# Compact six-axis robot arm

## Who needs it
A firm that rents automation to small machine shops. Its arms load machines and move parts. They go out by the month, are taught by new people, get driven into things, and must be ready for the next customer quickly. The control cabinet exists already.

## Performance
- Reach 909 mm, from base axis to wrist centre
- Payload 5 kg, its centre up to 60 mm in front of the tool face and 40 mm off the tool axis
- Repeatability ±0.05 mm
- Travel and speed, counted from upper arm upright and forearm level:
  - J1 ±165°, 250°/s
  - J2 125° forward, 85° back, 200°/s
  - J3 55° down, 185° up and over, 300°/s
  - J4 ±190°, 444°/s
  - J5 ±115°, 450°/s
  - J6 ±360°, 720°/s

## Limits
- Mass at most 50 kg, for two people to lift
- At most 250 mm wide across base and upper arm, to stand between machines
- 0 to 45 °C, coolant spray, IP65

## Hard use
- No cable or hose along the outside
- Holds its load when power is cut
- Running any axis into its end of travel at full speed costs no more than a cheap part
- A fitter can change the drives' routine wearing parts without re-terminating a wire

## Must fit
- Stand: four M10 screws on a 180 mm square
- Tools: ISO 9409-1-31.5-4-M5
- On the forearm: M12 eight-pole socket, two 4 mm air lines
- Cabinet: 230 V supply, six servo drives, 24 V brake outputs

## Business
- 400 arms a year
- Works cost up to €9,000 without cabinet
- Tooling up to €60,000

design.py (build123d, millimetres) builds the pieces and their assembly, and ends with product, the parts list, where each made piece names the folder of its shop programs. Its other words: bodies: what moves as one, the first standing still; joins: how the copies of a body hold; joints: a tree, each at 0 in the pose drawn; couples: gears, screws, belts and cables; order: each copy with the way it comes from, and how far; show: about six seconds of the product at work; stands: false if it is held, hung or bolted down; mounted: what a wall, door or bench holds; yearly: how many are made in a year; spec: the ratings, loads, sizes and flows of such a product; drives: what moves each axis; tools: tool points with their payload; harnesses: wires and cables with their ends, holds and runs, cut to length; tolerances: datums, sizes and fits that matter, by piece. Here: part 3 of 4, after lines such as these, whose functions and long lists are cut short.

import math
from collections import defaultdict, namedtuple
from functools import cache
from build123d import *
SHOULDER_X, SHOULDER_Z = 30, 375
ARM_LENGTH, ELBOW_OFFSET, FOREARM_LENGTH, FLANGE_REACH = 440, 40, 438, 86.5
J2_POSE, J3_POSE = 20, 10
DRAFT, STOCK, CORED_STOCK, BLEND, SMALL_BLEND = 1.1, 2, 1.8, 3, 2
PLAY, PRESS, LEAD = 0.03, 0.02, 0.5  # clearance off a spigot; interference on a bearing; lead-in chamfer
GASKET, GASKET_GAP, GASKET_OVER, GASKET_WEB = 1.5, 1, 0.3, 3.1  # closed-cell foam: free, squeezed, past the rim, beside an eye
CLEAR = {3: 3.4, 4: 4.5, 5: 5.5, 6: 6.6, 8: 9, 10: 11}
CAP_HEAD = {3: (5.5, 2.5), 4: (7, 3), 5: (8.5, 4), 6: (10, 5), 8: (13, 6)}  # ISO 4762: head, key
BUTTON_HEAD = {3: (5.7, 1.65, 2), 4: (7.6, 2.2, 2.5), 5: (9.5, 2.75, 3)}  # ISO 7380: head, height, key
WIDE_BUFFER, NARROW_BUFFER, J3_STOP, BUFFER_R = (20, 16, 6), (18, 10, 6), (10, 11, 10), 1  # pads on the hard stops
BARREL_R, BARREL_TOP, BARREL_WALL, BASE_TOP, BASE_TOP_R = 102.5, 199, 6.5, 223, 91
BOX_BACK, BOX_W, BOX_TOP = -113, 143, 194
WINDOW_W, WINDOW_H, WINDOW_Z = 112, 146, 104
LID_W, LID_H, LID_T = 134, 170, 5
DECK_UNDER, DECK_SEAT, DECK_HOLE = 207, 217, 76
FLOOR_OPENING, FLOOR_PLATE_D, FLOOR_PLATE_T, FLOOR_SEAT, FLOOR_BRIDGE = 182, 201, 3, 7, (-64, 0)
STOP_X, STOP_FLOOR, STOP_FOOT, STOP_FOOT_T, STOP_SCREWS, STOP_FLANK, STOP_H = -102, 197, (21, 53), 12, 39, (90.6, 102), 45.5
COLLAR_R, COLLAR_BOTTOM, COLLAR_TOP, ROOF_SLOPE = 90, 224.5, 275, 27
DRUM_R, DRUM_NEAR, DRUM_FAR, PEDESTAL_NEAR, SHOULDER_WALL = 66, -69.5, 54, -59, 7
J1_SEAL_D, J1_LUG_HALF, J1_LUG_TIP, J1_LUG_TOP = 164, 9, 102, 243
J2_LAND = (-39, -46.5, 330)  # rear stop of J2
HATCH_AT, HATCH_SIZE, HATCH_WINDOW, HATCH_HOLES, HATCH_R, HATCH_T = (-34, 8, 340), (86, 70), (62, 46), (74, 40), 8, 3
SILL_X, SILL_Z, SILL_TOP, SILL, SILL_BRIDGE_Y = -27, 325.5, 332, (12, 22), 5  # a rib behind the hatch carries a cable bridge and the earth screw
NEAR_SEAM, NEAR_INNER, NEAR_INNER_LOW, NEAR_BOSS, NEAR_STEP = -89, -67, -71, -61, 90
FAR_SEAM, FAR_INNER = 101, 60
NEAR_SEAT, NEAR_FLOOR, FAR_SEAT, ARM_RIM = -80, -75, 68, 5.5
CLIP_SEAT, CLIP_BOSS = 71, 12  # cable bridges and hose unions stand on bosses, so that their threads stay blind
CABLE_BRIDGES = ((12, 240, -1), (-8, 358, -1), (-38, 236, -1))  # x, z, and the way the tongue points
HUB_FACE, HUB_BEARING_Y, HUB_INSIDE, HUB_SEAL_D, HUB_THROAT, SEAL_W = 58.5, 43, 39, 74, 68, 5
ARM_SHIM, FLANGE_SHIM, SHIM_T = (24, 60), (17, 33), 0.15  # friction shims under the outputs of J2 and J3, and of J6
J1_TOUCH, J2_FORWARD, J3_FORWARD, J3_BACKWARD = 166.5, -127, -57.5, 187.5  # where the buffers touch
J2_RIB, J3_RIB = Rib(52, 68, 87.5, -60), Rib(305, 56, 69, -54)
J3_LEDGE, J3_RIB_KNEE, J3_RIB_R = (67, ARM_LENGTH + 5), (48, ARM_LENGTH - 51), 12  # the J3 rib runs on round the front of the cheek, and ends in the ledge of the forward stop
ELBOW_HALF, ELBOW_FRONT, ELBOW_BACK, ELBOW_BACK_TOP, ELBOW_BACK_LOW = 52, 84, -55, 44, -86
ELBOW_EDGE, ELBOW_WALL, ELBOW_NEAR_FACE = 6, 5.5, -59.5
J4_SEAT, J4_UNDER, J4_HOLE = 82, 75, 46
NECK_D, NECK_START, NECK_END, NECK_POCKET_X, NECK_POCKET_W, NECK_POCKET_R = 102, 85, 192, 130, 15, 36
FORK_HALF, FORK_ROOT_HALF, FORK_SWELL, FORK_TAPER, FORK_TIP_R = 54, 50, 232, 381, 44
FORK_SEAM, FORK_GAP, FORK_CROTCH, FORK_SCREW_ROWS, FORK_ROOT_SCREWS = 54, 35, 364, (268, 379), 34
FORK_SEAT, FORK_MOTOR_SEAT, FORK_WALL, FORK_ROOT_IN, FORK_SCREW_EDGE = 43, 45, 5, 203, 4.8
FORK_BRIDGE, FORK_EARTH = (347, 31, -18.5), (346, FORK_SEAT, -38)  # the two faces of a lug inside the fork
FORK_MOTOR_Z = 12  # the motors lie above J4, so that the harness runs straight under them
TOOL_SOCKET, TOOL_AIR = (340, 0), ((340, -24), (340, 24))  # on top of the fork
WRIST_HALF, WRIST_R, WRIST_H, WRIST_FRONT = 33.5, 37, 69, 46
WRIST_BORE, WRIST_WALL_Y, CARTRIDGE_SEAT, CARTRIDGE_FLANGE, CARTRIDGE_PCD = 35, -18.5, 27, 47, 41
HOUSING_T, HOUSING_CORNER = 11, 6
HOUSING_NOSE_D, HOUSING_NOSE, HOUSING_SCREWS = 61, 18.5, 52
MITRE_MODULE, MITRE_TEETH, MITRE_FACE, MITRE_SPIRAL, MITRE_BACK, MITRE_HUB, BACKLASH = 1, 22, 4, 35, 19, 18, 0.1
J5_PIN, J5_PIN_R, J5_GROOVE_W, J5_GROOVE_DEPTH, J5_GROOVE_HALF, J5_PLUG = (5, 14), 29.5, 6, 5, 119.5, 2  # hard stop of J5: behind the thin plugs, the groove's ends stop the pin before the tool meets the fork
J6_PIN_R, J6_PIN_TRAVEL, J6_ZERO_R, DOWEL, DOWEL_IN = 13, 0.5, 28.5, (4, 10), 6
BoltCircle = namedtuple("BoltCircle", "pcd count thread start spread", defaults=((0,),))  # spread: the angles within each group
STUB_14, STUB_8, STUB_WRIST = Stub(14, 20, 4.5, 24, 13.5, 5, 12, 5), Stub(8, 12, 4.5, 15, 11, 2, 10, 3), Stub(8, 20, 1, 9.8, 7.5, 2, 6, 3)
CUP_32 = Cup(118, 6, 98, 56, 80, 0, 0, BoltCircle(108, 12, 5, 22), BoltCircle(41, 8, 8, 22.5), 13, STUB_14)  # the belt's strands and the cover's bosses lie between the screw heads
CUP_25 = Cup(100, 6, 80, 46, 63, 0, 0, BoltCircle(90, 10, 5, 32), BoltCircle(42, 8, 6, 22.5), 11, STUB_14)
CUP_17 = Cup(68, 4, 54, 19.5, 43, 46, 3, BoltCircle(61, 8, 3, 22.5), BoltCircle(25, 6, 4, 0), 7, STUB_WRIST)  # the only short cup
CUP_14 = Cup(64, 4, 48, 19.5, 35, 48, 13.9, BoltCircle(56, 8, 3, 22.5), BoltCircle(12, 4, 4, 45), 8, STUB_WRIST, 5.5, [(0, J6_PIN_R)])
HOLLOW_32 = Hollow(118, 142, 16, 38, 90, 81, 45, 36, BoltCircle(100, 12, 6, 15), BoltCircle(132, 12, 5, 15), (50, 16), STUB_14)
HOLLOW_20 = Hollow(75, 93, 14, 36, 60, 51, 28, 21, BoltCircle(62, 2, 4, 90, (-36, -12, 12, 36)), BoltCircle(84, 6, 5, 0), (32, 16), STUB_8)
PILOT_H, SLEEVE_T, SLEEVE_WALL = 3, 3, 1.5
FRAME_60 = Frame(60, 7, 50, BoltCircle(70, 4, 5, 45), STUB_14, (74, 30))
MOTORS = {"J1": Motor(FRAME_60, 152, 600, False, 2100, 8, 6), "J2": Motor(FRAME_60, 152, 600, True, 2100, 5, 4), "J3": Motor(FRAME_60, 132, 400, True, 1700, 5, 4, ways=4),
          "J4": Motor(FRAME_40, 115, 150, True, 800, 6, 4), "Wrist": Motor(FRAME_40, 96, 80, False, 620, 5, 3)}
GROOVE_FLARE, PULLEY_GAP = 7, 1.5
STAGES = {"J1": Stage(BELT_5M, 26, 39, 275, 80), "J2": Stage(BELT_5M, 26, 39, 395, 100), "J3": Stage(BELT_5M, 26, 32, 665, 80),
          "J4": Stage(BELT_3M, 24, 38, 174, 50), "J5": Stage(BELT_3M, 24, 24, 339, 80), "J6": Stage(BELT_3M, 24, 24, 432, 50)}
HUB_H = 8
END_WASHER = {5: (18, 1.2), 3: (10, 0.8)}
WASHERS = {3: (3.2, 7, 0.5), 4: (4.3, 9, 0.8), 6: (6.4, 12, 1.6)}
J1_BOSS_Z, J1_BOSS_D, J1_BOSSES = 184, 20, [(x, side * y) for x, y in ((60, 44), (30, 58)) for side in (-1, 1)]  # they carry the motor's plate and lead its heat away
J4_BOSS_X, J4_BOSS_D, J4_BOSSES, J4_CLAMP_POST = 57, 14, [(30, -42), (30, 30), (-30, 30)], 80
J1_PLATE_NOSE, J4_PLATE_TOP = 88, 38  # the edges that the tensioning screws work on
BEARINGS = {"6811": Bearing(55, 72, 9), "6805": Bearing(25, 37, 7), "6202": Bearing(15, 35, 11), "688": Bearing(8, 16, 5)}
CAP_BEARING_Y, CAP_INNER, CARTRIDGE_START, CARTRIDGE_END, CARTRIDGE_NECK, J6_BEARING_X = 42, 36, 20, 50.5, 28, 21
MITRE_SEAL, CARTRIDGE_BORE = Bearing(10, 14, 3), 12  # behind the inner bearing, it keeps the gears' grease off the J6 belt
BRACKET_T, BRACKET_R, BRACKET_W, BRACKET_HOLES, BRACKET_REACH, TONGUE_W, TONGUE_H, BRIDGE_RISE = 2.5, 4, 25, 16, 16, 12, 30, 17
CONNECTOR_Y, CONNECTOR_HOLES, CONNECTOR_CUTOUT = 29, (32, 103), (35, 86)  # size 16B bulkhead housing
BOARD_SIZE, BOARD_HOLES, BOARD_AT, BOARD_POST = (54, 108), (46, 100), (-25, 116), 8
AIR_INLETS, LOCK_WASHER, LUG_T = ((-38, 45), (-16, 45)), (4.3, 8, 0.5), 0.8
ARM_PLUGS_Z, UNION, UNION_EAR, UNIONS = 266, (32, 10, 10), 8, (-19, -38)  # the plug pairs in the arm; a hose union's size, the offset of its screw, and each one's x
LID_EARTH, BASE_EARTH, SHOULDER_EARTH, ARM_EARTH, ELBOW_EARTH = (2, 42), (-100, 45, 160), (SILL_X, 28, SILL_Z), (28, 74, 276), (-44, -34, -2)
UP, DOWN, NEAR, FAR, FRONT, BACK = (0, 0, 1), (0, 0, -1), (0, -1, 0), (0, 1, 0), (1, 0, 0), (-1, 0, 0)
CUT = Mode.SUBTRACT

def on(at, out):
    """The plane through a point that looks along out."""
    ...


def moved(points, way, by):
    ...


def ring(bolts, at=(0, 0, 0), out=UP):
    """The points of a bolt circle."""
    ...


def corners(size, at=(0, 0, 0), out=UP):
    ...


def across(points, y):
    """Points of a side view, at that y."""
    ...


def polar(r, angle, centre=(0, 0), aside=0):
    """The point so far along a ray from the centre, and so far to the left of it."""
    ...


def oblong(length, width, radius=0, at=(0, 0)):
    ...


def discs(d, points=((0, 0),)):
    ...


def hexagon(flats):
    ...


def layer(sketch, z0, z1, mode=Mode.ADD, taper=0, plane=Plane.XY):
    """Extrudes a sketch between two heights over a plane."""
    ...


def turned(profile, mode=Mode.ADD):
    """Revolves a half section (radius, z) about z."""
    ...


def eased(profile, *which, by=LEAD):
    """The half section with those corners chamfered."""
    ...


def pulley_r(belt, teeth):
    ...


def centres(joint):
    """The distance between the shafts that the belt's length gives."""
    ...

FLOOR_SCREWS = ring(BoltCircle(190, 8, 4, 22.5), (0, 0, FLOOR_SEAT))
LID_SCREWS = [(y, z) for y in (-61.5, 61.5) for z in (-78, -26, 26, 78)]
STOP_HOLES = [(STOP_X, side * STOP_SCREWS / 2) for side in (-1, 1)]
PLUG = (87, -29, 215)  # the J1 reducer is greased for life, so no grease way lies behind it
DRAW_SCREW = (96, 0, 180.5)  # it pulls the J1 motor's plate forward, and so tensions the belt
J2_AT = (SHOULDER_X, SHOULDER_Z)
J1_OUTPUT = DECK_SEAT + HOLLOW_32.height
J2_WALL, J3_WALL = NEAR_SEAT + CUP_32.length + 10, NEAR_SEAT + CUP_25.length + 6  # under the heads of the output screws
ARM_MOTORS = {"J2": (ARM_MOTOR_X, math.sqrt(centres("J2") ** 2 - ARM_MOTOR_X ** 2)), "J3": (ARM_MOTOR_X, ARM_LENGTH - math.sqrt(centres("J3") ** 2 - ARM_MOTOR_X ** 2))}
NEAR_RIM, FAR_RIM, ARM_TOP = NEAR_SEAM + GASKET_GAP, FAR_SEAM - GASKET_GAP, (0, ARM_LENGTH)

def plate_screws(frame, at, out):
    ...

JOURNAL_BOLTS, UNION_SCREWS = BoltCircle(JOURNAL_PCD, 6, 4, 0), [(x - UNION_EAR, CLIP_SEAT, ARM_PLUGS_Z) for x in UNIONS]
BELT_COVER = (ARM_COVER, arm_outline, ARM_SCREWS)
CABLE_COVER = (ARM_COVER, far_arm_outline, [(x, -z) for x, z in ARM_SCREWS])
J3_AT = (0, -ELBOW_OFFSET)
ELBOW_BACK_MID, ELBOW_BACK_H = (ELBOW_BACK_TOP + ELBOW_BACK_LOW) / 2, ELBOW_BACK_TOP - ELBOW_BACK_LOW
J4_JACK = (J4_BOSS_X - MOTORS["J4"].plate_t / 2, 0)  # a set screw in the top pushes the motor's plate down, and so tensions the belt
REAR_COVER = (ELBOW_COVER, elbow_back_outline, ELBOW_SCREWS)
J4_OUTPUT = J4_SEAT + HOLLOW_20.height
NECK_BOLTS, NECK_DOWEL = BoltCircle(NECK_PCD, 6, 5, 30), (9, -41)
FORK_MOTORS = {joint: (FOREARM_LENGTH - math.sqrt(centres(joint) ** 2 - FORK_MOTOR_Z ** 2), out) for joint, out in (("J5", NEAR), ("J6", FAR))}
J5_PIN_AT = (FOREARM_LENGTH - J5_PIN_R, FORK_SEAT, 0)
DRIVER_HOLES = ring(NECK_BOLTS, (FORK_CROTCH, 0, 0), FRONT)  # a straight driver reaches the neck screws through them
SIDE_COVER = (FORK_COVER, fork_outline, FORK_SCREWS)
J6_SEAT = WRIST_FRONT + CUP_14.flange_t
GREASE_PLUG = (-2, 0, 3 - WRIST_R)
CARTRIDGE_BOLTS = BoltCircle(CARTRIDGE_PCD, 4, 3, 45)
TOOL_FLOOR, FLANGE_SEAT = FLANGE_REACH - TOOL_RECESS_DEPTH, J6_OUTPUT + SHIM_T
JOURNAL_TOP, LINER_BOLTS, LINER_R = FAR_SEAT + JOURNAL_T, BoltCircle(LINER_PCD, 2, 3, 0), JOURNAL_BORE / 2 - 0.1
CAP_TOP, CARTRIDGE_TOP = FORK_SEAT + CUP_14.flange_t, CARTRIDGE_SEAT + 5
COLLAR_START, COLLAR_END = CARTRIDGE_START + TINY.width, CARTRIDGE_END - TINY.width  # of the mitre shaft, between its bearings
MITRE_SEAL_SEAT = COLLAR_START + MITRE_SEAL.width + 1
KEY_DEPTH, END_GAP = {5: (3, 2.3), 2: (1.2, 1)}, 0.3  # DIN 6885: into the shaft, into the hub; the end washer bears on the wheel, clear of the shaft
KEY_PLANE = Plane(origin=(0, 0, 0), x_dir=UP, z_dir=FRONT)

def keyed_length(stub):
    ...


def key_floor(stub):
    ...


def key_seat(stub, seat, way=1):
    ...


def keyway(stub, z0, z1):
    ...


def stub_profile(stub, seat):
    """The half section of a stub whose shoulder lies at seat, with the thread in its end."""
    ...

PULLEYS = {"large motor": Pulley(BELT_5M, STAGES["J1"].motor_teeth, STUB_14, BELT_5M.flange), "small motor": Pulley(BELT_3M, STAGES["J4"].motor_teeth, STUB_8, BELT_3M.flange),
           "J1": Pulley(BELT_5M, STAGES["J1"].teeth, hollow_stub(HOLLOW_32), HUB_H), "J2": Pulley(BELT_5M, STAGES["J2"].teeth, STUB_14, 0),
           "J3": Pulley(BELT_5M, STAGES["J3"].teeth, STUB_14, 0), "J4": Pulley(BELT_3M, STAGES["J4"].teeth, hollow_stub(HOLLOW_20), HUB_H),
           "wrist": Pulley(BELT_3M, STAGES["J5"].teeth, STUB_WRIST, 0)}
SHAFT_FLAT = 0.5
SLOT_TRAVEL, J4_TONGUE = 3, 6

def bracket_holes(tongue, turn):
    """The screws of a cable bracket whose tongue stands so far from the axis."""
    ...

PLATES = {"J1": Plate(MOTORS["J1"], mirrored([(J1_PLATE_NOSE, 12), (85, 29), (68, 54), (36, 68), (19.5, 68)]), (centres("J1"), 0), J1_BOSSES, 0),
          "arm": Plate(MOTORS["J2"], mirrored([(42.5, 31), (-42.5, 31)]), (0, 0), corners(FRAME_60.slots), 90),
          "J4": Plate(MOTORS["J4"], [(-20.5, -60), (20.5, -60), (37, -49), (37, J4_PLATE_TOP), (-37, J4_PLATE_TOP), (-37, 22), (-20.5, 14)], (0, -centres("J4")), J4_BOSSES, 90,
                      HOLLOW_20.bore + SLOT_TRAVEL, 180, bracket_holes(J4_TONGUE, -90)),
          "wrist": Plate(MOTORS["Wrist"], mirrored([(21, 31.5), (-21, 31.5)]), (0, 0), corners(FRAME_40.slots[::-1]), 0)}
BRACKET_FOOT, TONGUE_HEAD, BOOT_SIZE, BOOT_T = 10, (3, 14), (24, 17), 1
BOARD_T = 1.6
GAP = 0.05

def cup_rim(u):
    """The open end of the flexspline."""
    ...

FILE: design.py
def cup_input(u, seat, journal=None):
    """Wave generator on its keyed shaft; the wheel begins at seat. journal: the bore of a bearing that is pushed on, and where it begins and ends."""
    r, rim, collar, shaft, dish = u.output / 2 - 1.1, cup_rim(u), u.stub.collar / 2, u.stub.shaft / 2 - 0.005, u.stub.boss_d / 2 + 5
    face = [(collar, rim)] if u.cap_h else [(dish, rim), (dish, rim - 4), (collar, rim - 4)]
    steps = [(collar, seat), (shaft, seat)]
    if journal:
        land, start, end = journal[0] / 2 - 0.005, journal[1], journal[2] - END_GAP
        steps = [(collar, start), (land, start), (land, end - LEAD), (land - LEAD, end), (shaft, end)]
    with BuildPart() as cam:
        turned([(0, rim - u.output / 6), (r, rim - u.output / 6), (r, rim), *face, *steps, *stub_profile(u.stub, seat)])
        key_seat(u.stub, seat)
    return cam.part


def hollow_fixed(u):
    """Circular spline on the bearing's inner ring. z = 0 is its seat, the output lies toward +z."""
    r, shaft, race, top = (u.fixed_d - PLAY) / 2, u.shaft / 2 + GAP, u.flange_z + 9, u.height - 4.5
    ring_r = u.output_bolts.pcd / 2 - 7
    with BuildPart() as fixed:
        turned([(shaft, 0), (r - LEAD, 0), (r, LEAD), (r, u.flange_z - 1), (ring_r - 0.5, u.flange_z - 1), (ring_r - 0.5, race - 3), (ring_r + 2.5, race), (ring_r - 0.5, race + 3), (ring_r - 0.5, top),
                (u.spline / 2 + GAP, top), (u.spline / 2 + GAP, 4), (shaft, 4)])
        layer(discs(u.fixed_bolts.thread, ring(u.fixed_bolts)), 0, 12, CUT)
    return fixed.part


def hollow_output(u, threaded):
    """Flexspline hat on the bearing's outer ring."""
    shaft, race, under, top, pilot = u.shaft / 2 + GAP, u.flange_z + 9, u.height - 4, u.height + PILOT_H, (u.pilot - PLAY) / 2
    ring_r, hat = u.output_bolts.pcd / 2 - 7.5 + GAP, u.spline / 2
    with BuildPart() as output:
        turned([(shaft, under), (hat - 1, under), (hat - 1, 5), (hat, 5), (hat, under), (ring_r, under), (ring_r, race + 3), (ring_r + 3, race), (ring_r, race - 3), (ring_r, u.flange_z),
                (u.flange_d / 2, u.flange_z), (u.flange_d / 2, u.height), (pilot, u.height), (pilot, top - LEAD), (pilot - LEAD, top), (shaft, top)])
        layer(discs(5 if threaded else CLEAR[5], ring(u.output_bolts)), u.height - 12 if threaded else u.flange_z, u.height, CUT)
        layer(discs(3, corners(u.sleeve_holes)), top - 6, top, CUT)
    return output.part


def hollow_input(u, length, p):
    """Wave generator on its hollow shaft, with a key seat for the pulley and a sunk flat for its set screw."""
    r, cam, hub = u.shaft / 2 - 0.01, u.spline / 2 - 1.1, p.hub + p.belt.pulley_w - p.belt.flange - length
    with BuildPart() as shaft:
        turned([(u.bore / 2, -length), (r - LEAD, -length), (r, LEAD - length), (r, 5), (cam, 5), (cam, 5 + u.spline / 6), (r, 5 + u.spline / 6), (r, u.height + 2), (u.bore / 2, u.height + 2)])
        key_seat(p.stub, hub, -1)
        layer(oblong(20, 4, 0, (0, SHAFT_FLAT - u.shaft / 2 - 2)), hub - HUB_H / 2 - 2.1, hub - HUB_H / 2 + 2.1, CUT)
    return shaft.part


def stand_off(m):
    """From a motor's flange to its pulley's."""
    return m.plate_t + PULLEY_GAP


def motor_seat(m):
    return stand_off(m) - m.frame.stub.boss


def motor_plugs(m):
    """Power and encoder plug, each with the size of its socket. J3 has wider ones than J2, which lies beside it."""
    return {f"Micro-Fit 2x{m.ways}": (3 * m.ways + 1.5, 7.5), f"JST PHD 2x{m.ways + 1}": (2 * m.ways + 4.4, 5.6)}


def motor_sockets(m):
    """Mouths of the power and encoder sockets, and the way the plugs come out."""
    if m.end_sockets:
        return [(0, -m.frame.size / 6, -m.length), (0, m.frame.size / 6, -m.length)], DOWN
    return [(0, m.frame.size / 2, 46 - m.length), (0, m.frame.size / 2, 28 - m.length)], FAR


def rotor_size(m):
    return m.frame.size * 0.27, m.length - m.frame.size - 12


def motor_case(m):
    f, (rotor_r, rotor_l), (sockets, way) = m.frame, rotor_size(m), motor_sockets(m)
    with BuildPart() as case:
        layer(oblong(f.size, f.size, f.size / 12), 17 - m.length, 0)
        for x, y, _ in ring(f.bolts):  # corner reliefs for the screws
            layer(oblong(20, 20, f.bolts.thread, (x + math.copysign(10 - f.bolts.thread, x), y + math.copysign(10 - f.bolts.thread, y))), -m.length, -f.flange_t, CUT)
        layer(discs(CLEAR[f.bolts.thread], ring(f.bolts)), -f.flange_t, 0, CUT)
        layer(discs(f.pilot), 0, 2.5)
        turned(eased([(0, -m.length), (f.size * 0.45, -m.length), (f.size * 0.45, 17 - m.length), (0, 17 - m.length)], 1, by=2))
        tail, neck, well = f.stub.shaft / 2 + GAP, f.stub.collar / 2 + GAP, f.stub.boss_d / 2 + 1
        turned([(0, -22 - rotor_l), (tail, -22 - rotor_l), (tail, -12.1 - rotor_l), (rotor_r + 0.5, -12.1 - rotor_l), (rotor_r + 0.5, -11.9),
                (neck, -11.9), (neck, 1), (well, 1), (well, 3), (0, 3)], CUT)
        for at, size in zip(sockets, motor_plugs(m).values()):
            layer(oblong(*size), -6.2, 0, CUT, plane=on(at, way))
    return case.part


def motor_rotor(m):
    stub, seat, (rotor_r, rotor_l) = m.frame.stub, motor_seat(m), rotor_size(m)
    r, collar = stub.shaft / 2 - 0.005, stub.collar / 2
    with BuildPart() as rotor:
        turned([(0, -21 - rotor_l), (r, -21 - rotor_l), (r, -12 - rotor_l), (rotor_r, -12 - rotor_l), (rotor_r, -12), (collar, -12), (collar, seat), (r, seat), *stub_profile(stub, seat)])
        key_seat(stub, seat)
    return rotor.part


def toothed_belt(joint):
    """Round the driven pulley at the origin and the motor's along +x; the teeth that lie in the pulleys are left off."""
    s, span = STAGES[joint], centres(joint)
    b, big, small = s.belt, pulley_r(s.belt, s.teeth), pulley_r(s.belt, s.motor_teeth)
    lean = math.asin((big - small) / span)
    normal, run = Vector(math.sin(lean), math.cos(lean)), Vector(math.cos(lean), -math.sin(lean))

    def loop(grow):
        p, q = normal * (big + grow), Vector(span, 0) + normal * (small + grow)
        with BuildSketch() as outline:
            with BuildLine():
                Line(q, p)
                ThreePointArc(p, (-big - grow, 0), (p.X, -p.Y))
                Line((p.X, -p.Y), (q.X, -q.Y))
                ThreePointArc((q.X, -q.Y), (span + small + grow, 0), q)
            make_face()
        return outline.sketch

    teeth = [normal * (big - b.pitch / 10) + run * (k * b.pitch) for k in range(3, int(span * math.cos(lean) / b.pitch) - 2)]
    with BuildPart() as belt:
        layer(loop(b.back), 0, b.width)
        layer(loop(0), 0, b.width, CUT)
        layer(discs(0.6 * b.pitch, [(t.X, side * t.Y) for t in teeth for side in (-1, 1)]), 0, b.width)
    return belt.part


def mitre_gear(hand):
    """A spiral mitre gear, hand 1 or -1; the apex of its pitch cone is the origin."""
    m, cone, half = MITRE_MODULE, MITRE_MODULE * MITRE_TEETH / math.sqrt(2), math.sqrt(0.5)
    toe, floor, pressure = 1 - MITRE_FACE / cone, MITRE_BACK - STUB_WRIST.grip, math.radians(20)

    def rz(height, scale=1.0):
        return (cone + height) * half * scale, (cone - height) * half * scale

    def flank(height, side, scale):
        roll = math.acos(min(cone * math.cos(pressure) / (cone + height), 1))
        turn = (math.pi * m + BACKLASH) / 4 / cone + math.tan(roll) - roll - math.tan(pressure) + pressure
        spiral = hand * math.tan(math.radians(MITRE_SPIRAL)) * math.log(scale)
        r, z = rz(height, scale)
        return Vector(r, 0, z).rotate(Axis.Z, math.degrees(side * turn + spiral) / half)

    def gap(scale):
        left, right = ([flank(h * m, side, scale) for h in (-1.2, 0, 1.15)] for side in (-1, 1))
        return Wire([Edge.make_three_point_arc(*left), Edge.make_line(left[2], right[2]), Edge.make_three_point_arc(*right[::-1]), Edge.make_line(right[0], left[0])])

    tooth_gap = Solid.make_loft([gap(toe - 0.05 + (1.1 - toe) * k / 4) for k in range(5)])
    with BuildPart() as gear:
        turned([(4, floor), (5.5, floor), (5.5, rz(-1.6 * m, toe)[1]), rz(-1.6 * m, toe), rz(0.9 * m, toe), rz(0.9 * m), rz(MITRE_HUB * half - cone), (MITRE_HUB / 2, MITRE_BACK), (4, MITRE_BACK)])
        with PolarLocations(0, MITRE_TEETH):
            add(tooth_gap, mode=CUT)
        keyway(STUB_WRIST, floor, MITRE_BACK)
    return gear.part


@cache
def spun(*profile):
    with BuildPart() as piece:
        turned(list(profile))
    return piece.part


def washer(bore, outside, thick):
    return spun((bore / 2, 0), (outside / 2, 0), (outside / 2, thick), (bore / 2, thick))


def dowel(d, length):
    return spun(*eased([(0, 0), (d / 2, 0), (d / 2, length), (0, length)], 1, 2, by=0.4))


def raceway(b, grow=0):
    """The outside of a bearing's inner ring, and the groove in it."""
    r, middle, deep = (b.bore + 0.32 * (b.outside - b.bore)) / 2 + grow, b.width / 2, b.width / 10
    return r, [(r, middle - 2 * deep), (r - deep, middle - deep), (r - deep, middle + deep), (r, middle + 2 * deep)]


def inner_ring(name):
    b = BEARINGS[name]
    r, groove = raceway(b)
    return spun((b.bore / 2, 0), (r, 0), *groove, (r, b.width), (b.bore / 2, b.width))


def outer_ring(name):
    """With its balls and shields."""
    b = BEARINGS[name]
    (shield, balls), land = raceway(b, GAP), (b.bore + 0.68 * (b.outside - b.bore)) / 2
    return spun((shield, 0.3), (land, 0.3), (land, 0), (b.outside / 2, 0), (b.outside / 2, b.width), (land, b.width), (land, b.width - 0.3), (shield, b.width - 0.3), *balls[::-1])

def lip_seal(lip_d, seat_d, width=SEAL_W):
    """Its rubber case is 0.3 tight in the seat. The lip points toward -z."""
    way, size = math.copysign(1, seat_d - lip_d), width / SEAL_W
    lip, seat, back = lip_d / 2, (seat_d + 0.3 * way) / 2, width - 1.4 * size
    case = seat - way * max(1.4 * size, abs(seat - lip) / 4)
    return spun((seat, 0), (seat, width), (lip + 0.6 * size * way, width), (lip, 1.8 * size), (lip, size), (lip + 1.2 * size * way, 0.6 * size), (lip + 1.8 * size * way, back), (case, back), (case, 0))


def o_ring(bore, cord=1.5):
    with BuildPart() as seal:
        Torus((bore + cord) / 2, cord / 2)
    return seal.part


def cap_screw(d, length):
    head, key = CAP_HEAD[d]
    with BuildPart() as screw:
        turned([(0, -length), (0.38 * d, -length), (d / 2, 0.12 * d - length), (d / 2, 0), (head / 2, 0), (head / 2, 0.9 * d), (0.45 * head, d), (0, d)])
        layer(hexagon(key), 0.45 * d, d, CUT)
    return screw.part


def button_screw(d, length):
    head, high, key = BUTTON_HEAD[d]
    with BuildPart() as screw:
        turned([(0, -length), (0.38 * d, -length), (d / 2, 0.12 * d - length), (d / 2, 0), (head / 2, 0), (head / 2, 0.15 * high), (0.455 * head, 0.4 * high), (0.2 * head + 0.1, high), (0, high)])
        layer(hexagon(key), 0.4 * high, high, CUT)
    return screw.part


def set_screw(d, length):
    with BuildPart() as screw:
        turned([(0, -length), (0.38 * d, -length), (d / 2, 0.12 * d - length), (d / 2, 0), (0, 0)])
        layer(hexagon(d / 2), -min(0.6 * d, 0.4 * length), 0, CUT)
    return screw.part


def parallel_key(stub):
    """The middle of its underside is the origin."""
    with BuildPart() as key:
        layer(oblong(stub.key_l, stub.key), 0, stub.key, plane=KEY_PLANE)
    return key.part


def standoff(d, length, stud):
    with BuildPart() as post:
        layer(hexagon(CAP_HEAD[d][0] + d - 3), 0, length)
        layer(discs(d), -stud, 0)
        layer(discs(d), length - 2 * d, length, CUT)
    return post.part


def edge_boot():
    """It keeps the harness off a tongue's edges. The tongue's tip is the origin, and the harness lies toward +z."""
    length = BOOT_SIZE[0]
    with BuildPart() as boot:
        layer(oblong(*BOOT_SIZE, 2, (BOOT_T - length / 2, 0)), -BRACKET_T - BOOT_T, BOOT_T)
        layer(oblong(length, TONGUE_W - 0.5, 0, (-length / 2, 0)), -BRACKET_T, 0, CUT)
        layer(oblong(*TONGUE_HEAD, 1, (-TONGUE_HEAD[0] / 2, 0)), -BRACKET_T, 0, CUT)
    return boot.part


def friction_shim(size, hole_d, holes):
    with BuildPart() as shim:
        add(washer(*size, SHIM_T))
        layer(discs(hole_d, holes), 0, SHIM_T, CUT)
    return shim.part


FITTING_IN, SOCKET_IN, INSERT_IN, TOOL_PINS = 14, 11, 10, BoltCircle(5.5, 8, 1, 0)


def air_fitting():
    with BuildPart() as fitting:
        layer(hexagon(12), 0, 5)
        turned([(0, -FITTING_IN), (4.2, -FITTING_IN), (4.2, -6), (5, -6), (5, 10), (3.5, 10), (3.5, 11), (4.8, 11), (4.8, 12), (0, 12)])
        turned([(0, -FITTING_IN), (1.25, -FITTING_IN), (1.25, 1), (2, 1), (2, 12), (0, 12)], CUT)
    return fitting.part


def hose_union():
    length, width, height = UNION
    with BuildPart() as union:
        layer(discs(width, [(0, height / 2)]), -length / 2, length / 2, plane=Plane.YZ)
        layer(oblong(8, UNION_EAR + 8, 1, (0, UNION_EAR / 2)), 0, BRACKET_T)
        layer(discs(2.5, [(0, height / 2)]), -length / 2, length / 2, CUT, plane=Plane.YZ)
        layer(discs(CLEAR[3], [(0, UNION_EAR)]), 0, BRACKET_T, CUT)
    return union.part


def tool_socket():
    with BuildPart() as socket:
        layer(hexagon(18), 0, 4)
        turned([(0, -SOCKET_IN), (7, -SOCKET_IN), (7, -7), (8, -7), (8, 4), (7, 4), (7, 13), (5.5, 13), (5.5, 5), (4, 5), (4, 12), (0, 12)])
        layer(discs(1, ring(TOOL_PINS)), 6, 12, CUT)
        layer(oblong(11.8, 4.8), -SOCKET_IN, 3.2 - SOCKET_IN, CUT)  # JST GH 8
    return socket.part


def main_connector():
    with BuildPart() as connector:
        layer(oblong(43, 113, 4), 0, 4)
        layer(oblong(41, 93, 5), 4, 28)
        layer(oblong(35, 86, 3), 18, 28, CUT)
        layer(oblong(34, 84, 3), -INSERT_IN, 0)
        layer(discs(1.6, [(5 * i - 12.5, 6 * j - 33) for i in range(6) for j in range(12)]), 18, 25)
        layer(discs(CLEAR[4], corners(CONNECTOR_HOLES)), 0, 4, CUT)
    return connector.part


# ================================================================ where everything goes, in the order of assembly
# Flanges that meet metal to metal, the plugs, and the threads through the rear lid get anaerobic sealant, which is not drawn
# The mitre gears' chamber is packed with grease and the seals' lips are greased, which is not drawn
# The cap screws on reducers, neck, tool flange and stop block are of class 12.9.
GROUND = Location()
ARM = Pos(SHOULDER_X, 0, SHOULDER_Z) * Rot(0, -J2_POSE, 0)
FORE = ARM * Pos(0, 0, ARM_LENGTH) * Rot(0, -J3_POSE, 0) * Pos(0, 0, ELBOW_OFFSET)
WRIST = FORE * Pos(FOREARM_LENGTH, 0, 0)
PLACES, BODIES, JOINS, WHERE = defaultdict(list), defaultdict(list, base=[]), [], {}
ROTORS, INPUTS, BELTS = {}, {}, {}


def at(frame, point=(0, 0, 0), out=UP, turn=0):
    return frame * on(point, out).location * Rot(0, 0, turn)


def spot(frame, point=(0, 0, 0)):
    return [round(v, 4) for v in (frame * Pos(*point)).position]


def way(frame, out=UP):
    return [round(v, 6) for v in (frame * Pos(*out)).position - frame.position]


def put(piece, place, body):
    """Gives a piece one more copy, and returns that copy's name."""
    PLACES[piece].append(place)
    copy = f"{piece}-{len(PLACES[piece])}"
    BODIES[body].append(copy)
    WHERE[copy] = place
    return copy


def step(copies, frame=None, out=UP, travel=60):
    return {"put": copies if isinstance(copies, list) else [copies], **({"from": way(frame, out), "travel": travel} if frame else {})}


def fit(piece, place, body, out=UP, travel=60):
    """One piece that comes in along its own axis."""
    return step(put(piece, place, body), place, out, travel)


def group(name, steps, frame, out, travel):
    return [{"group": name, "steps": steps}, step("@" + name, frame, out, travel)]


def screws(size, frame, points, out, body, travel=40, head="Cap"):
    return step([put(f"{head} screw {size}, thread lock", at(frame, p, out), body) for p in points], frame, out, travel)


def slot_screws(m, frame, points, out, body):
    """Washers and screws in the slots of a motor's plate."""
    d = m.plate_screw
    length = next(n for n in (10, 12, 16, 20) if n >= m.plate_t + 1.6 * d)
    return [step([put(f"Washer M{d}", at(frame, p, out), body) for p in points], frame, out, 20), screws(f"M{d}x{length}", frame, moved(points, out, WASHERS[d][2]), out, body, 20)]


def pressed(piece, place, body, seat, out=UP):
    JOINS.append([copy := put(piece, place, body), seat, "press"])
    return step(copy, place, out)


def glued(piece, place, body, seat):
    JOINS.append([copy := put(piece, place, body), seat, "glue"])
    return step(copy, place, UP, 20)


def on_rib(rib, centre, size):
    """The place of a buffer of that size on the radial face of a stop rib."""
    origin = across([polar(rib.outer - size[0] / 2 - 0.5, rib.angle, centre)], rib.y - size[1] / 2 - 0.8)[0]
    radial, normal = across([polar(1, rib.angle), polar(1, rib.angle - 90)], 0)
    return ARM * Plane(origin=origin, x_dir=radial, z_dir=normal).location


def bearing(name, place, inner_body, outer_body, tight_ring=None, seat=None, out=UP):
    """The tight ring is pressed on its seat; any other is a push fit."""
    rings = {ring: put(f"Bearing {name} {ring} ring", place, body) for ring, body in (("inner", inner_body), ("outer", outer_body))}
    if tight_ring:
        JOINS.append([rings[tight_ring], seat, "press"])
    return step(list(rings.values()), place, out)


KEYS = {STUB_14.key_l: "Key 5x5", STUB_8.key_l: "Key 2x2x10", STUB_WRIST.key_l: "Key 2x2"}


def key_in(stub, seat, body):
    """It slides in from the open end of its slot; on a hollow shaft it is laid in."""
    return fit(KEYS[stub.key_l], seat * Pos(key_floor(stub), 0, keyed_length(stub) - stub.key_l / 2), body, UP if stub.boss else FRONT, 15)


def hollow_pulley(joint, unit_place, shaft):
    """Key and pulley on the end of a hollow shaft, and the set screw that keeps the pulley there."""
    p, body = PULLEYS[joint], f"{joint} input"
    place = at(unit_place, (0, 0, p.hub + p.belt.pulley_w - p.belt.flange - shaft), DOWN)
    return [key_in(p.stub, place, body), fit(f"{joint} pulley", place, body), screws("M4x5", place, [(0, p.stub.shaft / 2 - SHAFT_FLAT + 5, HUB_H / 2)], FAR, body, 25, "Set")]


def keyed_wheel(piece, stub, seat, body, wheel=None):
    """Key, wheel, end washer and screw on a shaft whose shoulder is at seat."""
    d = stub.end_screw
    return [key_in(stub, seat, body), step(put(piece, seat * (wheel or Pos(0, 0, stub.boss)), body), seat), fit(f"End washer M{d}", seat * Pos(0, 0, stub.grip), body),
            screws("M5x10" if d == 5 else "M3x8", seat, [(0, 0, stub.grip + END_WASHER[d][1])], UP, body, head="Button")]


def motor_of(joint):
    return MOTORS.get(joint, MOTORS["Wrist"])


def motor_unit(joint, place, plate, plate_place, body):
    """A motor with its plate and pulley, as built on the bench."""
    kind, m = joint if joint in MOTORS else "Wrist", motor_of(joint)
    large = m.frame is FRAME_60
    pair = [put(f"{kind} servomotor", place, body), put(f"{kind} motor rotor", place, f"{joint} rotor")]
    key, *wheel = keyed_wheel(f"{'Large' if large else 'Small'} motor pulley", m.frame.stub, place * Pos(0, 0, motor_seat(m)), f"{joint} rotor")
    ROTORS[joint] = (pair, wheel[0]["put"][0], body)
    return [step(pair), key, step(put(plate, plate_place, body), place),
            screws(("M5x14" if joint == "J1" else "M5x12") if large else "M4x10", place, ring(m.frame.bolts, (0, 0, -m.frame.flange_t)), DOWN, body), *wheel]


def belt_on(joint, driven, motor_place, body):
    """The belt lies level with the motor's pulley and runs to the axis of the driven one."""
    b = STAGES[joint].belt
    level = Plane(motor_place * Pos(0, 0, stand_off(motor_of(joint)) + (b.pulley_w - b.width) / 2))
    start = driven.position.project_to_plane(level)
    place = Plane(origin=start, x_dir=level.origin - start, z_dir=level.z_dir).location
    BELTS[joint] = put(f"{joint} belt", place, body)
    return step(BELTS[joint], place, UP, 30)


def reducer(joint, place, fixed_body, output_body):
    parts = [put(f"{joint} circular spline", place, fixed_body), put(f"{joint} flexspline", place, output_body), put(f"{joint} wave generator", place, f"{joint} input")]
    INPUTS[joint] = (parts, fixed_body)
    return step(parts)


def cup_reducer(joint, u, place, fixed_body, output_body, output_turn=0, out=UP):
    unit = reducer(joint, place, fixed_body, output_body)
    PLACES[f"{joint} flexspline"][0] = place * Rot(0, 0, output_turn)
    return group(f"{joint} reducer", [unit, fit(f"O-ring {u.pilot - 3}", place * Pos(0, 0, -5.45), fixed_body, DOWN)], place, out, 90)


def booted(piece, place, body, **way_in):
    tip = Pos(TONGUE_H, 0, BRIDGE_RISE + BRACKET_T) if piece == "Cable bridge" else Plane(origin=(0, 0, TONGUE_H), x_dir=UP, z_dir=FRONT).location
    steps = [step(strip := put(piece, place, body)), fit("Edge boot", place * tip, body, FRONT, 30)]
    built, fitted = group(f"{strip} with its boot", steps, place, UP, 20)
    return [built, {"put": fitted["put"], **way_in} if way_in else fitted]


def cable_bracket(piece, place, body, **way_in):
    return [*booted(piece, place, body, **way_in), screws("M3x6", place, [(*p, BRACKET_T) for p in bracket_holes(0, 0)], UP, body, 20)]


def sill_bridge():
    """It is hooked in through the hatch, and reaches over the sill to the J1 axis."""
    place = at(GROUND, (SILL_X - BRACKET_T, SILL_BRIDGE_Y, SILL_Z + BRACKET_REACH), FRONT, 90)
    tilt = {"at": [SILL_X, SILL_BRIDGE_Y, SILL_TOP], "axis": FAR, "angle": 45}
    return [*booted("Cable bridge", place, "shoulder", turn=tilt, path=[[0, 0, 7], [-60, 0, 0]]), screws("M3x8", place, [(*p, 0) for p in bracket_holes(0, 0)], DOWN, "shoulder", 20)]


def sealed(piece, place, points, body, d=4, flipped=False):
    """A gasket and the rings in its eyes, under a cover whose inner face lies at place."""
    sheet = place * Pos(0, 0, -GASKET_GAP / 2) * Rot(180 * flipped, 0, 0) * Pos(0, 0, -GASKET / 2)
    return [step(put(piece, sheet, body), place), step([put(f"Limiter ring M{d}", place * Pos(*p[:2], -GASKET_GAP), body) for p in points], place, UP, 10)]


def earthed(place, body):
    """A lock washer, room for the lug, and a screw of its own."""
    return [fit("Earth lock washer", place, body), fit("Earth screw", place * Pos(0, 0, LOCK_WASHER[2] + LUG_T), body)]


def posts(size, frame, points, out, body):
    return step([put(f"Standoff {size}, thread lock", at(frame, p, out), body) for p in points], frame, out)


def covered(piece, sheet, spec, place, body, flipped=False):
    size, _, points = spec
    return [*sealed(sheet, place, points, body, size.screw, flipped), fit(piece, place, body),
            screws("M4x12" if size.screw == 4 else "M3x10", place, [(*p, size.seat) for p in points], UP, body)]


def hub_inserts(u, frame, centre, near_face, body, casting):
    x, z = centre
    return [bearing("6811", at(frame, (x, HUB_BEARING_Y, z), FAR), "upper arm", body, "outer", casting),
            pressed("Shaft seal 60", at(frame, (x, HUB_FACE - SEAL_W, z), FAR), body, casting), pressed(f"Shaft seal {u.pilot}", at(frame, (x, near_face + SEAL_W, z), NEAR), body, casting)]


def arm_joint(joint, u, z, hub_frame, centre, wall, body, turn, size, shim):
    """The reducer goes in from the belt side, and its output screws through the far bore. The journal comes last: it finds its place in the bearing, and is then screwed down."""
    return [fit(shim, at(hub_frame, (centre[0], NEAR_SEAT + u.length + SHIM_T, centre[1]), NEAR), body),
            *cup_reducer(joint, u, at(ARM, (0, NEAR_SEAT, z), NEAR), "upper arm", body, turn),
            screws("M5x14", ARM, ring(u.bolts, (0, NEAR_SEAT - u.flange_t, z), NEAR), NEAR, "upper arm"),
            screws(size, hub_frame, ring(u.output_bolts, (centre[0], wall, centre[1]), FAR), FAR, body, 160),
            fit("Journal", at(ARM, (0, 0, z), FAR), "upper arm"), screws("M4x10", ARM, ring(JOURNAL_BOLTS, (0, JOURNAL_TOP, z), FAR), FAR, "upper arm"),
            fit("Journal liner", at(ARM, (0, 0, z), FAR), "upper arm"), screws("M3x8", ARM, ring(LINER_BOLTS, (0, JOURNAL_TOP + SLEEVE_T, z), FAR), FAR, "upper arm", head="Button")]


def belt_drive(joint, frame, seat, stub, motor_at, out, motor_turn, plate, wheel, body):
    """Motor, belt and driven pulley, all from one side. seat: the shoulder of the driven shaft."""
    m, place = motor_of(joint), at(frame, motor_at, out, motor_turn)
    return [*group(f"{joint} motor", motor_unit(joint, place, plate, at(frame, motor_at, out), body), frame, out, 190),
            *slot_screws(m, frame, moved(plate_screws(m.frame, motor_at, out), out, m.plate_t), out, body), belt_on(joint, seat, place, body),
            *keyed_wheel(wheel, stub, seat, "mitre shaft" if joint == "J6" else f"{joint} input")]


# where the wheel begins on each cup reducer's input shaft; that of J6 reaches in to the mitre gear
INPUT_SEATS = {"J2": motor_seat(MOTORS["J2"]), "J3": motor_seat(MOTORS["J3"]), "J5": CARTRIDGE_END - FORK_SEAT, "J6": J6_SEAT - MITRE_BACK}

# J1. Its belt goes in lying on the motor's plate, is led over the pulley through the rear window, and is tensioned by the torque on the draw screw.
J1_UNIT, J1_FACE, J1_TOP = Pos(0, 0, DECK_SEAT), J1_BOSS_Z - MOTORS["J1"].plate_t, J1_OUTPUT + PILOT_H
J1_MOTOR, J1_SHAFT = at(GROUND, (centres("J1"), 0, J1_FACE), UP, 180), DECK_SEAT - J1_FACE - stand_off(MOTORS["J1"])
J1_BUFFER = (J1_LUG_TIP - NARROW_BUFFER[1] / 2 - 0.3, J1_LUG_HALF + NARROW_BUFFER[2], STOP_FLOOR + STOP_H - NARROW_BUFFER[0] / 2)  # as the shoulder sees it
ORDER = [step(put("Base", GROUND, "base")), pressed("Wear sleeve", Pos(0, 0, BASE_TOP), "base", "Base-1")]
ORDER += group("turret", [
    reducer("J1", J1_UNIT, "base", "shoulder"), *hollow_pulley("J1", J1_UNIT, J1_SHAFT),
    fit("J1 cable sleeve", Pos(0, 0, J1_TOP), "shoulder", travel=90),
    screws("M3x8", GROUND, corners(HOLLOW_32.sleeve_holes, (0, 0, J1_TOP + SLEEVE_T)), UP, "shoulder"),
    fit("Shoulder", GROUND, "shoulder", travel=90),
    screws("M5x30", J1_UNIT, ring(HOLLOW_32.output_bolts, (0, 0, HOLLOW_32.flange_z)), DOWN, "shoulder"),
    pressed("Shaft seal 150", at(GROUND, (0, 0, COLLAR_BOTTOM + SEAL_W + 1), DOWN), "shoulder", "Shoulder-1"),
    *hub_inserts(CUP_32, GROUND, J2_AT, DRUM_NEAR, "shoulder", "Shoulder-1"), glued("Wide buffer", at(GROUND, J2_LAND, BACK), "shoulder", "Shoulder-1")], GROUND, UP, 80)
ORDER += [screws("M6x20", GROUND, ring(HOLLOW_32.fixed_bolts, (0, 0, DECK_UNDER)), DOWN, "base"),
          *group("J1 motor", [*motor_unit("J1", J1_MOTOR, "J1 motor plate", Pos(0, 0, J1_FACE), "base"), belt_on("J1", J1_UNIT, J1_MOTOR, "base")], GROUND, DOWN, 210),
          *slot_screws(MOTORS["J1"], GROUND, [(*p, J1_FACE) for p in J1_BOSSES], DOWN, "base"),
          fit("Sealing washer M4", at(GROUND, DRAW_SCREW, FRONT), "base"), screws("M4x16", GROUND, moved([DRAW_SCREW], FRONT, WASHERS[4][2]), FRONT, "base", head="Button"),
          fit("Stop block", Pos(0, 0, STOP_FLOOR), "base"), screws("M8x25", GROUND, [(*p, STOP_FLOOR + STOP_FOOT_T) for p in STOP_HOLES], UP, "base"),
          *[glued("Narrow buffer", at(Rot(0, 0, side * J1_TOUCH), (J1_BUFFER[0], side * J1_BUFFER[1], J1_BUFFER[2]), out, 90), "base", "Stop block-1") for side, out in ((1, NEAR), (-1, FAR))],
          screws("M5x6", GROUND, [PLUG], FRONT, "base", head="Button")]

# J2 and J3
ON_LEDGE = ARM * Pos(J3_LEDGE[0], NEAR_INNER, J3_LEDGE[1]) * Rot(0, DRAFT, 0) * Pos(-J3_STOP[0] / 2, J3_STOP[1] / 2 + 1, 0)
ORDER += group("upper arm", [
    step(put("Upper arm", ARM, "upper arm")), glued("Narrow buffer", on_rib(J2_RIB, (0, 0), NARROW_BUFFER), "upper arm", "Upper arm-1"),
    *[glued("J3 stop", place, "upper arm", "Upper arm-1") for place in (ON_LEDGE, on_rib(J3_RIB, ARM_TOP, J3_STOP))]], ARM, UP, 160)
ORDER += arm_joint("J2", CUP_32, 0, GROUND, J2_AT, J2_WALL, "shoulder", -J2_POSE, "M8x20", "Friction shim")
ORDER += group("elbow", [step(put("Elbow", FORE, "elbow")), *hub_inserts(CUP_25, FORE, J3_AT, ELBOW_NEAR_FACE, "elbow", "Elbow-1")], ARM, UP, 140)
ORDER += arm_joint("J3", CUP_25, ARM_LENGTH, FORE, J3_AT, J3_WALL, "elbow", J3_POSE, "M6x16", "Elbow friction shim")
for name, z in (("J2", 0), ("J3", ARM_LENGTH)):
    ORDER += belt_drive(name, ARM, at(ARM, (0, NEAR_SEAT - INPUT_SEATS[name], z), NEAR), STUB_14, across([ARM_MOTORS[name]], NEAR_SEAT)[0], NEAR, 90, "Arm motor plate", f"{name} pulley", "upper arm")

# J4
ROLL = at(FORE, (0, 0, 0), FRONT)
J4_UNIT, J4_FACE, J4_TOP = ROLL * Pos(0, 0, J4_SEAT), J4_BOSS_X - MOTORS["J4"].plate_t, J4_OUTPUT + PILOT_H
J4_MOTOR, J4_SHAFT = ROLL * Pos(0, -centres("J4"), J4_FACE) * Rot(0, 0, 180), J4_SEAT - J4_FACE - stand_off(MOTORS["J4"])
ORDER += group("J4 reducer", [
    reducer("J4", J4_UNIT, "elbow", "forearm"), pressed("Neck seal", at(J4_UNIT, (0, 0, 4 + SEAL_W), DOWN), "elbow", "J4 circular spline-1"), *hollow_pulley("J4", J4_UNIT, J4_SHAFT),
    fit("J4 cable sleeve", ROLL * Pos(0, 0, J4_TOP), "forearm", travel=80), screws("M3x8", ROLL, corners(HOLLOW_20.sleeve_holes, (0, 0, J4_TOP + SLEEVE_T)), UP, "forearm")], ROLL, UP, 60)
ORDER += [screws("M4x12", ROLL, ring(HOLLOW_20.fixed_bolts, (0, 0, J4_UNDER)), DOWN, "elbow"),
          *group("J4 motor", [*motor_unit("J4", J4_MOTOR, "J4 motor plate", ROLL * Pos(0, 0, J4_FACE), "elbow"),
                              posts(f"M3x{J4_CLAMP_POST}", ROLL, [(*p, J4_FACE) for p in PLATES["J4"].bracket], DOWN, "elbow"),
                              *cable_bracket("Cable bracket", at(ROLL, (0, J4_TONGUE, J4_FACE - J4_CLAMP_POST), DOWN, 90), "elbow"),
                              belt_on("J4", J4_UNIT, J4_MOTOR, "elbow")], ROLL, DOWN, 140),
          *slot_screws(MOTORS["J4"], ROLL, [(*p, J4_FACE) for p in J4_BOSSES], DOWN, "elbow"), screws("M4x12", FORE, [(*J4_JACK, J4_PLATE_TOP + 12)], UP, "elbow", head="Set"),
          fit("Neck", ROLL, "forearm"), screws("M5x20", ROLL, ring(HOLLOW_20.output_bolts, (0, 0, NECK_POCKET_X)), UP, "forearm", 90),
          pressed("Dowel 4x10", ROLL * Pos(*NECK_DOWEL, NECK_END - DOWEL_IN), "forearm", "Neck-1"),
          fit("Forearm fork", FORE, "forearm", FRONT), screws("M5x20", ROLL, ring(NECK_BOLTS, (0, 0, FORK_ROOT_IN)), UP, "forearm", 25),
          screws("M8x6", FORE, DRIVER_HOLES, FRONT, "forearm", head="Set"),
          *cable_bracket("Cable bridge", at(FORE, moved([FORK_BRIDGE], BACK, BRACKET_REACH)[0], NEAR, 180), "forearm",
                         path=[list(Vector(way(FORE, out)) * by) for out, by in ((NEAR, 10), (UP, 30), (NEAR, 80))])]  # in through the J5 motor's window

# J5 and J6. The shim behind each mitre gear is chosen to set the mesh. The 688 beside the gear locates the mitre shaft, and is pressed home with anaerobic retaining compound.
# Nothing is pressed onto the J6 reducer: the gear's end screw clamps the inner ring of the 6202 against the shaft's collar, and the dowel is pressed into the tool flange on the bench.
TOOL, PITCH_AXIS = at(WRIST, (0, 0, 0), FRONT), at(WRIST, (0, 0, 0), FAR)
J6_UNIT, MITRE_SHAFT = at(TOOL, (0, 0, J6_SEAT), DOWN), PITCH_AXIS * Rot(0, 0, 180 / MITRE_TEETH)
GEAR_ON_SEAT = Pos(0, 0, MITRE_BACK) * Rot(180, 0, 0)
ORDER += group("wrist", [
    step(put("Wrist body", WRIST, "wrist")),
    *[glued("Round buffer", PITCH_AXIS * Pos(*polar(J5_PIN_R, 180 + side * J5_GROOVE_HALF), WRIST_HALF - J5_GROOVE_DEPTH) * Rot(0, 0, 180 + side * (J5_GROOVE_HALF + 90)), "wrist", "Wrist body-1") for side in (-1, 1)]], WRIST, FRONT, 100)
ORDER += [*cup_reducer("J5", CUP_17, at(WRIST, (0, -FORK_SEAT, 0), NEAR), "forearm", "wrist"),
          screws("M3x10", WRIST, ring(CUP_17.bolts, (0, -CAP_TOP, 0), NEAR), NEAR, "forearm"),
          screws("M4x10", WRIST, ring(CUP_17.output_bolts, (0, WRIST_WALL_Y, 0), FAR), FAR, "wrist", 90)]
ORDER += group("J6 reducer", [
    reducer("J6", J6_UNIT, "wrist", "flange"), fit(f"O-ring {CUP_14.pilot - 3}", J6_UNIT * Pos(0, 0, -5.45), "wrist", DOWN),
    bearing("6202", TOOL * Pos(0, 0, J6_BEARING_X), "J6 input", "wrist", out=DOWN), fit("Gear shim 8x18", TOOL * Pos(0, 0, MITRE_BACK), "J6 input", DOWN),
    *keyed_wheel("Mitre gear", STUB_WRIST, at(TOOL, (0, 0, MITRE_BACK), DOWN), "J6 input", GEAR_ON_SEAT)], TOOL, UP, 60)
ORDER += [screws("M3x10", TOOL, ring(CUP_14.bolts, (0, 0, J6_SEAT)), UP, "wrist"), fit("J6 housing", TOOL * Pos(0, 0, WRIST_FRONT), "wrist"),
          screws("M3x12", TOOL, corners((HOUSING_SCREWS, HOUSING_SCREWS), (0, 0, WRIST_FRONT + HOUSING_T - 4)), UP, "wrist")]
ORDER += group("tool flange", [
    step(put("Tool flange", TOOL, "flange")), pressed("Dowel 4x10", at(TOOL, (0, -J6_PIN_R, FLANGE_SEAT + DOWEL_IN), DOWN), "flange", "Tool flange-1"),
    fit("Flange friction shim", at(TOOL, (0, 0, FLANGE_SEAT), DOWN), "flange")], TOOL, UP, 60)
ORDER += [screws("M4x12", TOOL, ring(CUP_14.output_bolts, (0, 0, TOOL_FLOOR)), UP, "flange")]
ORDER += group("mitre cartridge", [
    step(put("Mitre cartridge", PITCH_AXIS, "wrist")), pressed("Shaft seal 10", PITCH_AXIS * Pos(0, 0, MITRE_SEAL_SEAT - MITRE_SEAL.width), "wrist", "Mitre cartridge-1", DOWN),
    bearing("688", PITCH_AXIS * Pos(0, 0, CARTRIDGE_START), "mitre shaft", "wrist", "outer", "Mitre cartridge-1", DOWN),
    fit("Mitre shaft", MITRE_SHAFT, "mitre shaft"), bearing("688", PITCH_AXIS * Pos(0, 0, COLLAR_END), "mitre shaft", "wrist"),
    fit("Gear shim 8x10", PITCH_AXIS * Pos(0, 0, MITRE_BACK), "mitre shaft", DOWN),
    *keyed_wheel("Left-hand mitre gear", STUB_WRIST, at(MITRE_SHAFT, (0, 0, MITRE_BACK), DOWN), "mitre shaft", GEAR_ON_SEAT)], PITCH_AXIS, UP, 60)
ORDER[-1].update(lead=-120, at=spot(PITCH_AXIS))  # the spiral teeth turn the gear as it slides into mesh
ORDER += [screws("M3x10", PITCH_AXIS, ring(CARTRIDGE_BOLTS, (0, 0, CARTRIDGE_TOP)), UP, "wrist"), screws("M4x5", WRIST, [GREASE_PLUG], DOWN, "wrist", 20, "Set"),
          pressed("Dowel 5x14", at(FORE, J5_PIN_AT, FAR) * Pos(0, 0, -J5_PIN[1]), "forearm", "Forearm fork-1")]
ORDER += group("bearing cap", [
    step(put("Bearing cap", PITCH_AXIS, "forearm")), bearing("6805", PITCH_AXIS * Pos(0, 0, CAP_BEARING_Y), "wrist", "forearm", "outer", "Bearing cap-1", DOWN),
    pressed("Shaft seal 28", at(PITCH_AXIS, (0, 0, CAP_INNER + SEAL_W), DOWN), "forearm", "Bearing cap-1")], PITCH_AXIS, UP, 40)
ORDER += [screws("M3x10", PITCH_AXIS, ring(CUP_14.bolts, (0, 0, CAP_TOP)), UP, "forearm")]
for name, seat, turn in (("J5", at(WRIST, (0, -CARTRIDGE_END, 0), NEAR), -90), ("J6", MITRE_SHAFT * Pos(0, 0, CARTRIDGE_END), 0)):
    x, out = FORK_MOTORS[name]
    ORDER += belt_drive(name, FORE, seat, STUB_WRIST, (x, out[1] * FORK_MOTOR_SEAT, FORK_MOTOR_Z), out, turn, "Wrist motor plate", "Wrist pulley", "forearm")

# Connections, then the harness, then the covers. The lid's connector and earth lug are wired on the bench, before the harness goes in
LID, TOOL_FACE = at(GROUND, (BOX_BACK - GASKET_GAP - LID_T, 0, 0), FRONT), FORK_HALF - 0.5
BOARD, HATCH = LID * Pos(*BOARD_AT, LID_T + BOARD_POST), at(GROUND, HATCH_AT, BACK) * Pos(0, 0, GASKET_GAP)
for x, z, side in CABLE_BRIDGES:
    ORDER += cable_bracket("Cable bridge", at(ARM, (x, CLIP_SEAT, z + side * BRACKET_REACH), FAR, -90 * side), "upper arm")
ORDER += sill_bridge()

ORDER += [step([put("Hose union", at(ARM, (x, CLIP_SEAT, ARM_PLUGS_Z), FAR, 90), "upper arm") for x in UNIONS], ARM, FAR), screws("M3x6", ARM, moved(UNION_SCREWS, FAR, BRACKET_T), FAR, "upper arm"),
          fit("Tool socket", at(FORE, (*TOOL_SOCKET, TOOL_FACE)), "forearm"), step([put("Air fitting", at(FORE, (*p, TOOL_FACE)), "forearm") for p in TOOL_AIR], FORE),
          *sealed("Lid gasket", at(LID, (0, WINDOW_Z, LID_T), DOWN), LID_SCREWS, "base"),
          *earthed(at(GROUND, BASE_EARTH, BACK), "base"), *earthed(at(GROUND, SHOULDER_EARTH, BACK), "shoulder"), *earthed(at(ARM, ARM_EARTH, FAR), "upper arm"),
          *earthed(at(FORE, ELBOW_EARTH, BACK), "elbow"), *earthed(at(FORE, FORK_EARTH, FAR), "forearm"),
          *sealed("Bottom gasket", at(GROUND, (0, 0, FLOOR_SEAT - GASKET_GAP), DOWN), FLOOR_SCREWS, "base"),
          *group("floor", [step(put("Bottom plate", Pos(0, 0, FLOOR_SEAT - GASKET_GAP - FLOOR_PLATE_T), "base")),
                           *cable_bracket("Cable bridge", Pos(*FLOOR_BRIDGE, FLOOR_SEAT - GASKET_GAP), "base")], GROUND, DOWN, 60),
          screws("M4x10", GROUND, moved(FLOOR_SCREWS, DOWN, GASKET_GAP + FLOOR_PLATE_T), DOWN, "base", head="Button")]
ORDER += group("lid", [
    step(put("Rear lid", LID, "base")), fit("Main connector", at(LID, (CONNECTOR_Y, WINDOW_Z, 0), DOWN), "base"),
    screws("M4x8", LID, corners(CONNECTOR_HOLES, (CONNECTOR_Y, WINDOW_Z, -4)), DOWN, "base"),
    step([put("Air fitting", at(LID, (*p, 0), DOWN), "base") for p in AIR_INLETS], LID, DOWN),
    posts("M3x8", LID, corners(BOARD_HOLES, (*BOARD_AT, LID_T)), UP, "base"), fit("Battery board", BOARD, "base"),
    screws("M3x6", BOARD, corners(BOARD_HOLES, (0, 0, BOARD_T)), UP, "base"), *earthed(LID * Pos(*LID_EARTH, LID_T), "base")], LID, DOWN, 60)
ORDER += [screws("M4x12", LID, [(y, WINDOW_Z + z, 0) for y, z in LID_SCREWS], DOWN, "base", head="Button"),
          *sealed("Hatch gasket", HATCH, corners(HATCH_HOLES), "shoulder"), fit("Shoulder hatch", HATCH, "shoulder"),
          screws("M4x10", HATCH, corners(HATCH_HOLES, (0, 0, HATCH_T)), UP, "shoulder", head="Button"),
          *covered("Belt cover", "Arm gasket", BELT_COVER, at(ARM, (0, NEAR_SEAM, 0), NEAR), "upper arm"),
          *covered("Cable cover", "Arm gasket", CABLE_COVER, at(ARM, (0, FAR_SEAM, 0), FAR), "upper arm", flipped=True),
          *covered("Elbow cover", "Elbow gasket", REAR_COVER, at(FORE, (ELBOW_BACK - GASKET_GAP, 0, ELBOW_BACK_MID), BACK), "elbow"),
          *covered("Forearm cover", "Forearm gasket", SIDE_COVER, at(FORE, (0, -FORK_SEAM, 0), NEAR), "forearm"),
          *covered("Forearm cover", "Forearm gasket", SIDE_COVER, at(FORE, (0, FORK_SEAM, 0), FAR), "forearm")]

# ================================================================ harness
# The controller stands in a cabinet of its own, and all rails come in at the main connector:
#   motor phases, 200 V, from six servo drives: J1 and J2 3.8 A (11 A peak), J3 2.5 A (7.5), J4 1.6 A (4.8), J5 and J6 0.9 A (2.7);
#   brakes, 24 V 0.3 A each, from each drive's brake output; they close without current;
#   encoders, 5 V 0.5 A in all, fused on the battery board, each with a data pair to its drive; 3.6 V backup from the cell on that board;
#   tool, 24 V 1 A, fused in the cabinet, with three inputs and three outputs, to the socket on the forearm; two air lines.
# The stop buttons act in the cabinet: they take the torque off all drives and let the brakes close.
# The lid and each casting that holds 200 V wires have an earth screw and a wire of their own. Each screen has a pin of its own, and ends on earth.
# Three harnesses meet at plug pairs, behind the rear lid and under the cable cover. A new J1 belt passes over the plugs in the base, a new J4 belt over those in the arm.
# Across the joints the wires, cables and hoses lie loose in a braid, so that each twists by itself.
TWISTED_PAIRS, TOOL_NETS = "3x2x0.08 screened twisted pair robot cable", ("TOOL_24V", "TOOL_0V", "DI1", "DI2", "DI3", "DO1", "DO2", "DO3")
PHASE_WIRES = {600: ("AWG20", 3.8), 400: ("AWG22", 2.5), 150: ("AWG24", 1.6), 80: ("AWG24", 0.9)}
LID_LOOM, ARM_LOOM, FORE_LOOM = HARNESSES = [{"name": f"{name} harness", "after": "Lid gasket-1", "ends": {}, "holds": {}, "wires": [], "cables": []} for name in ("Lid", "Arm", "Forearm")]


def plug_pair(name, plug, first, second, frame, point, out, body):
    """The second harness leaves the pair along out."""
    for loom, mate, side in ((first, second, -1), (second, first, 1)):
        loom["ends"][name] = {"by": plug, "mates": f"{mate['name']}.{name}", "body": body, "at": spot(frame, point), "out": way(frame, [side * v for v in out]), "row": way(frame, FRONT)}


def wire(net, kind, amps, *stops):
    """From the main connector through the plug pairs to its end."""
    for loom, start, end in zip(HARNESSES, stops, stops[1:]):
        loom["wires"].append([net, start, end, kind, amps])


for name, plug, y in (("arm power", "Mini-Fit 2x10", 58), ("wrist power", "Micro-Fit 2x10", 42), ("tool lines", "JST SM 8", 28)):
    plug_pair(name, plug, LID_LOOM, ARM_LOOM, GROUND, (-42, y, 100), DOWN, "base")
for name, plug, y in (("forearm power", "Micro-Fit 2x10", 80), ("forearm encoders", "DF11 2x11", 94), ("forearm tool lines", "JST SM 8", 106)):
    plug_pair(name, plug, ARM_LOOM, FORE_LOOM, ARM, (3, y, ARM_PLUGS_Z), UP, "upper arm")
LID_LOOM["ends"].update({"main": {"on": "Rear lid-1", "drawn": "Main connector-1", "by": "heavy-duty 72", "amps": 10, "mm2": 2.5,
                                  "at": spot(LID, (CONNECTOR_Y, WINDOW_Z, INSERT_IN)), "out": way(LID), "row": way(GROUND)},
                         "link": {"board": "Battery board-1", "ref": "J7"}})
FORE_LOOM["ends"]["tool"] = {"on": "Tool socket-1", "by": "JST GH 8", "at": spot(WHERE["Tool socket-1"], (0, 0, -SOCKET_IN)), "out": way(FORE, DOWN), "row": way(FORE, FAR)}

EARTHS = (("base", LID_LOOM, GROUND, DOWN, ()), ("shoulder", ARM_LOOM, GROUND, UP, ("arm power.19",)), ("arm", ARM_LOOM, ARM, DOWN, ("arm power.20",)),
          ("elbow", FORE_LOOM, FORE, DOWN, ("wrist power.19", "forearm power.19")), ("fork", FORE_LOOM, FORE, BACK, ("wrist power.20", "forearm power.20")), ("lid", LID_LOOM, GROUND, FAR, ()))
for k, (name, loom, frame, out, pairs) in enumerate(EARTHS, 1):
    screw = f"Earth screw-{k}"
    loom["ends"][f"{name} earth"] = {"on": screw, "by": "ring M4", "at": spot(WHERE[screw], (0, 0, -LUG_T)), "out": way(frame, out), "row": way(WHERE[screw])}
    wire("PE", f"{'AWG18 PTFE' if pairs else '1.5 mm2'} flex green-yellow", 0, f"main.{66 + k}", *pairs, f"{name} earth.1")
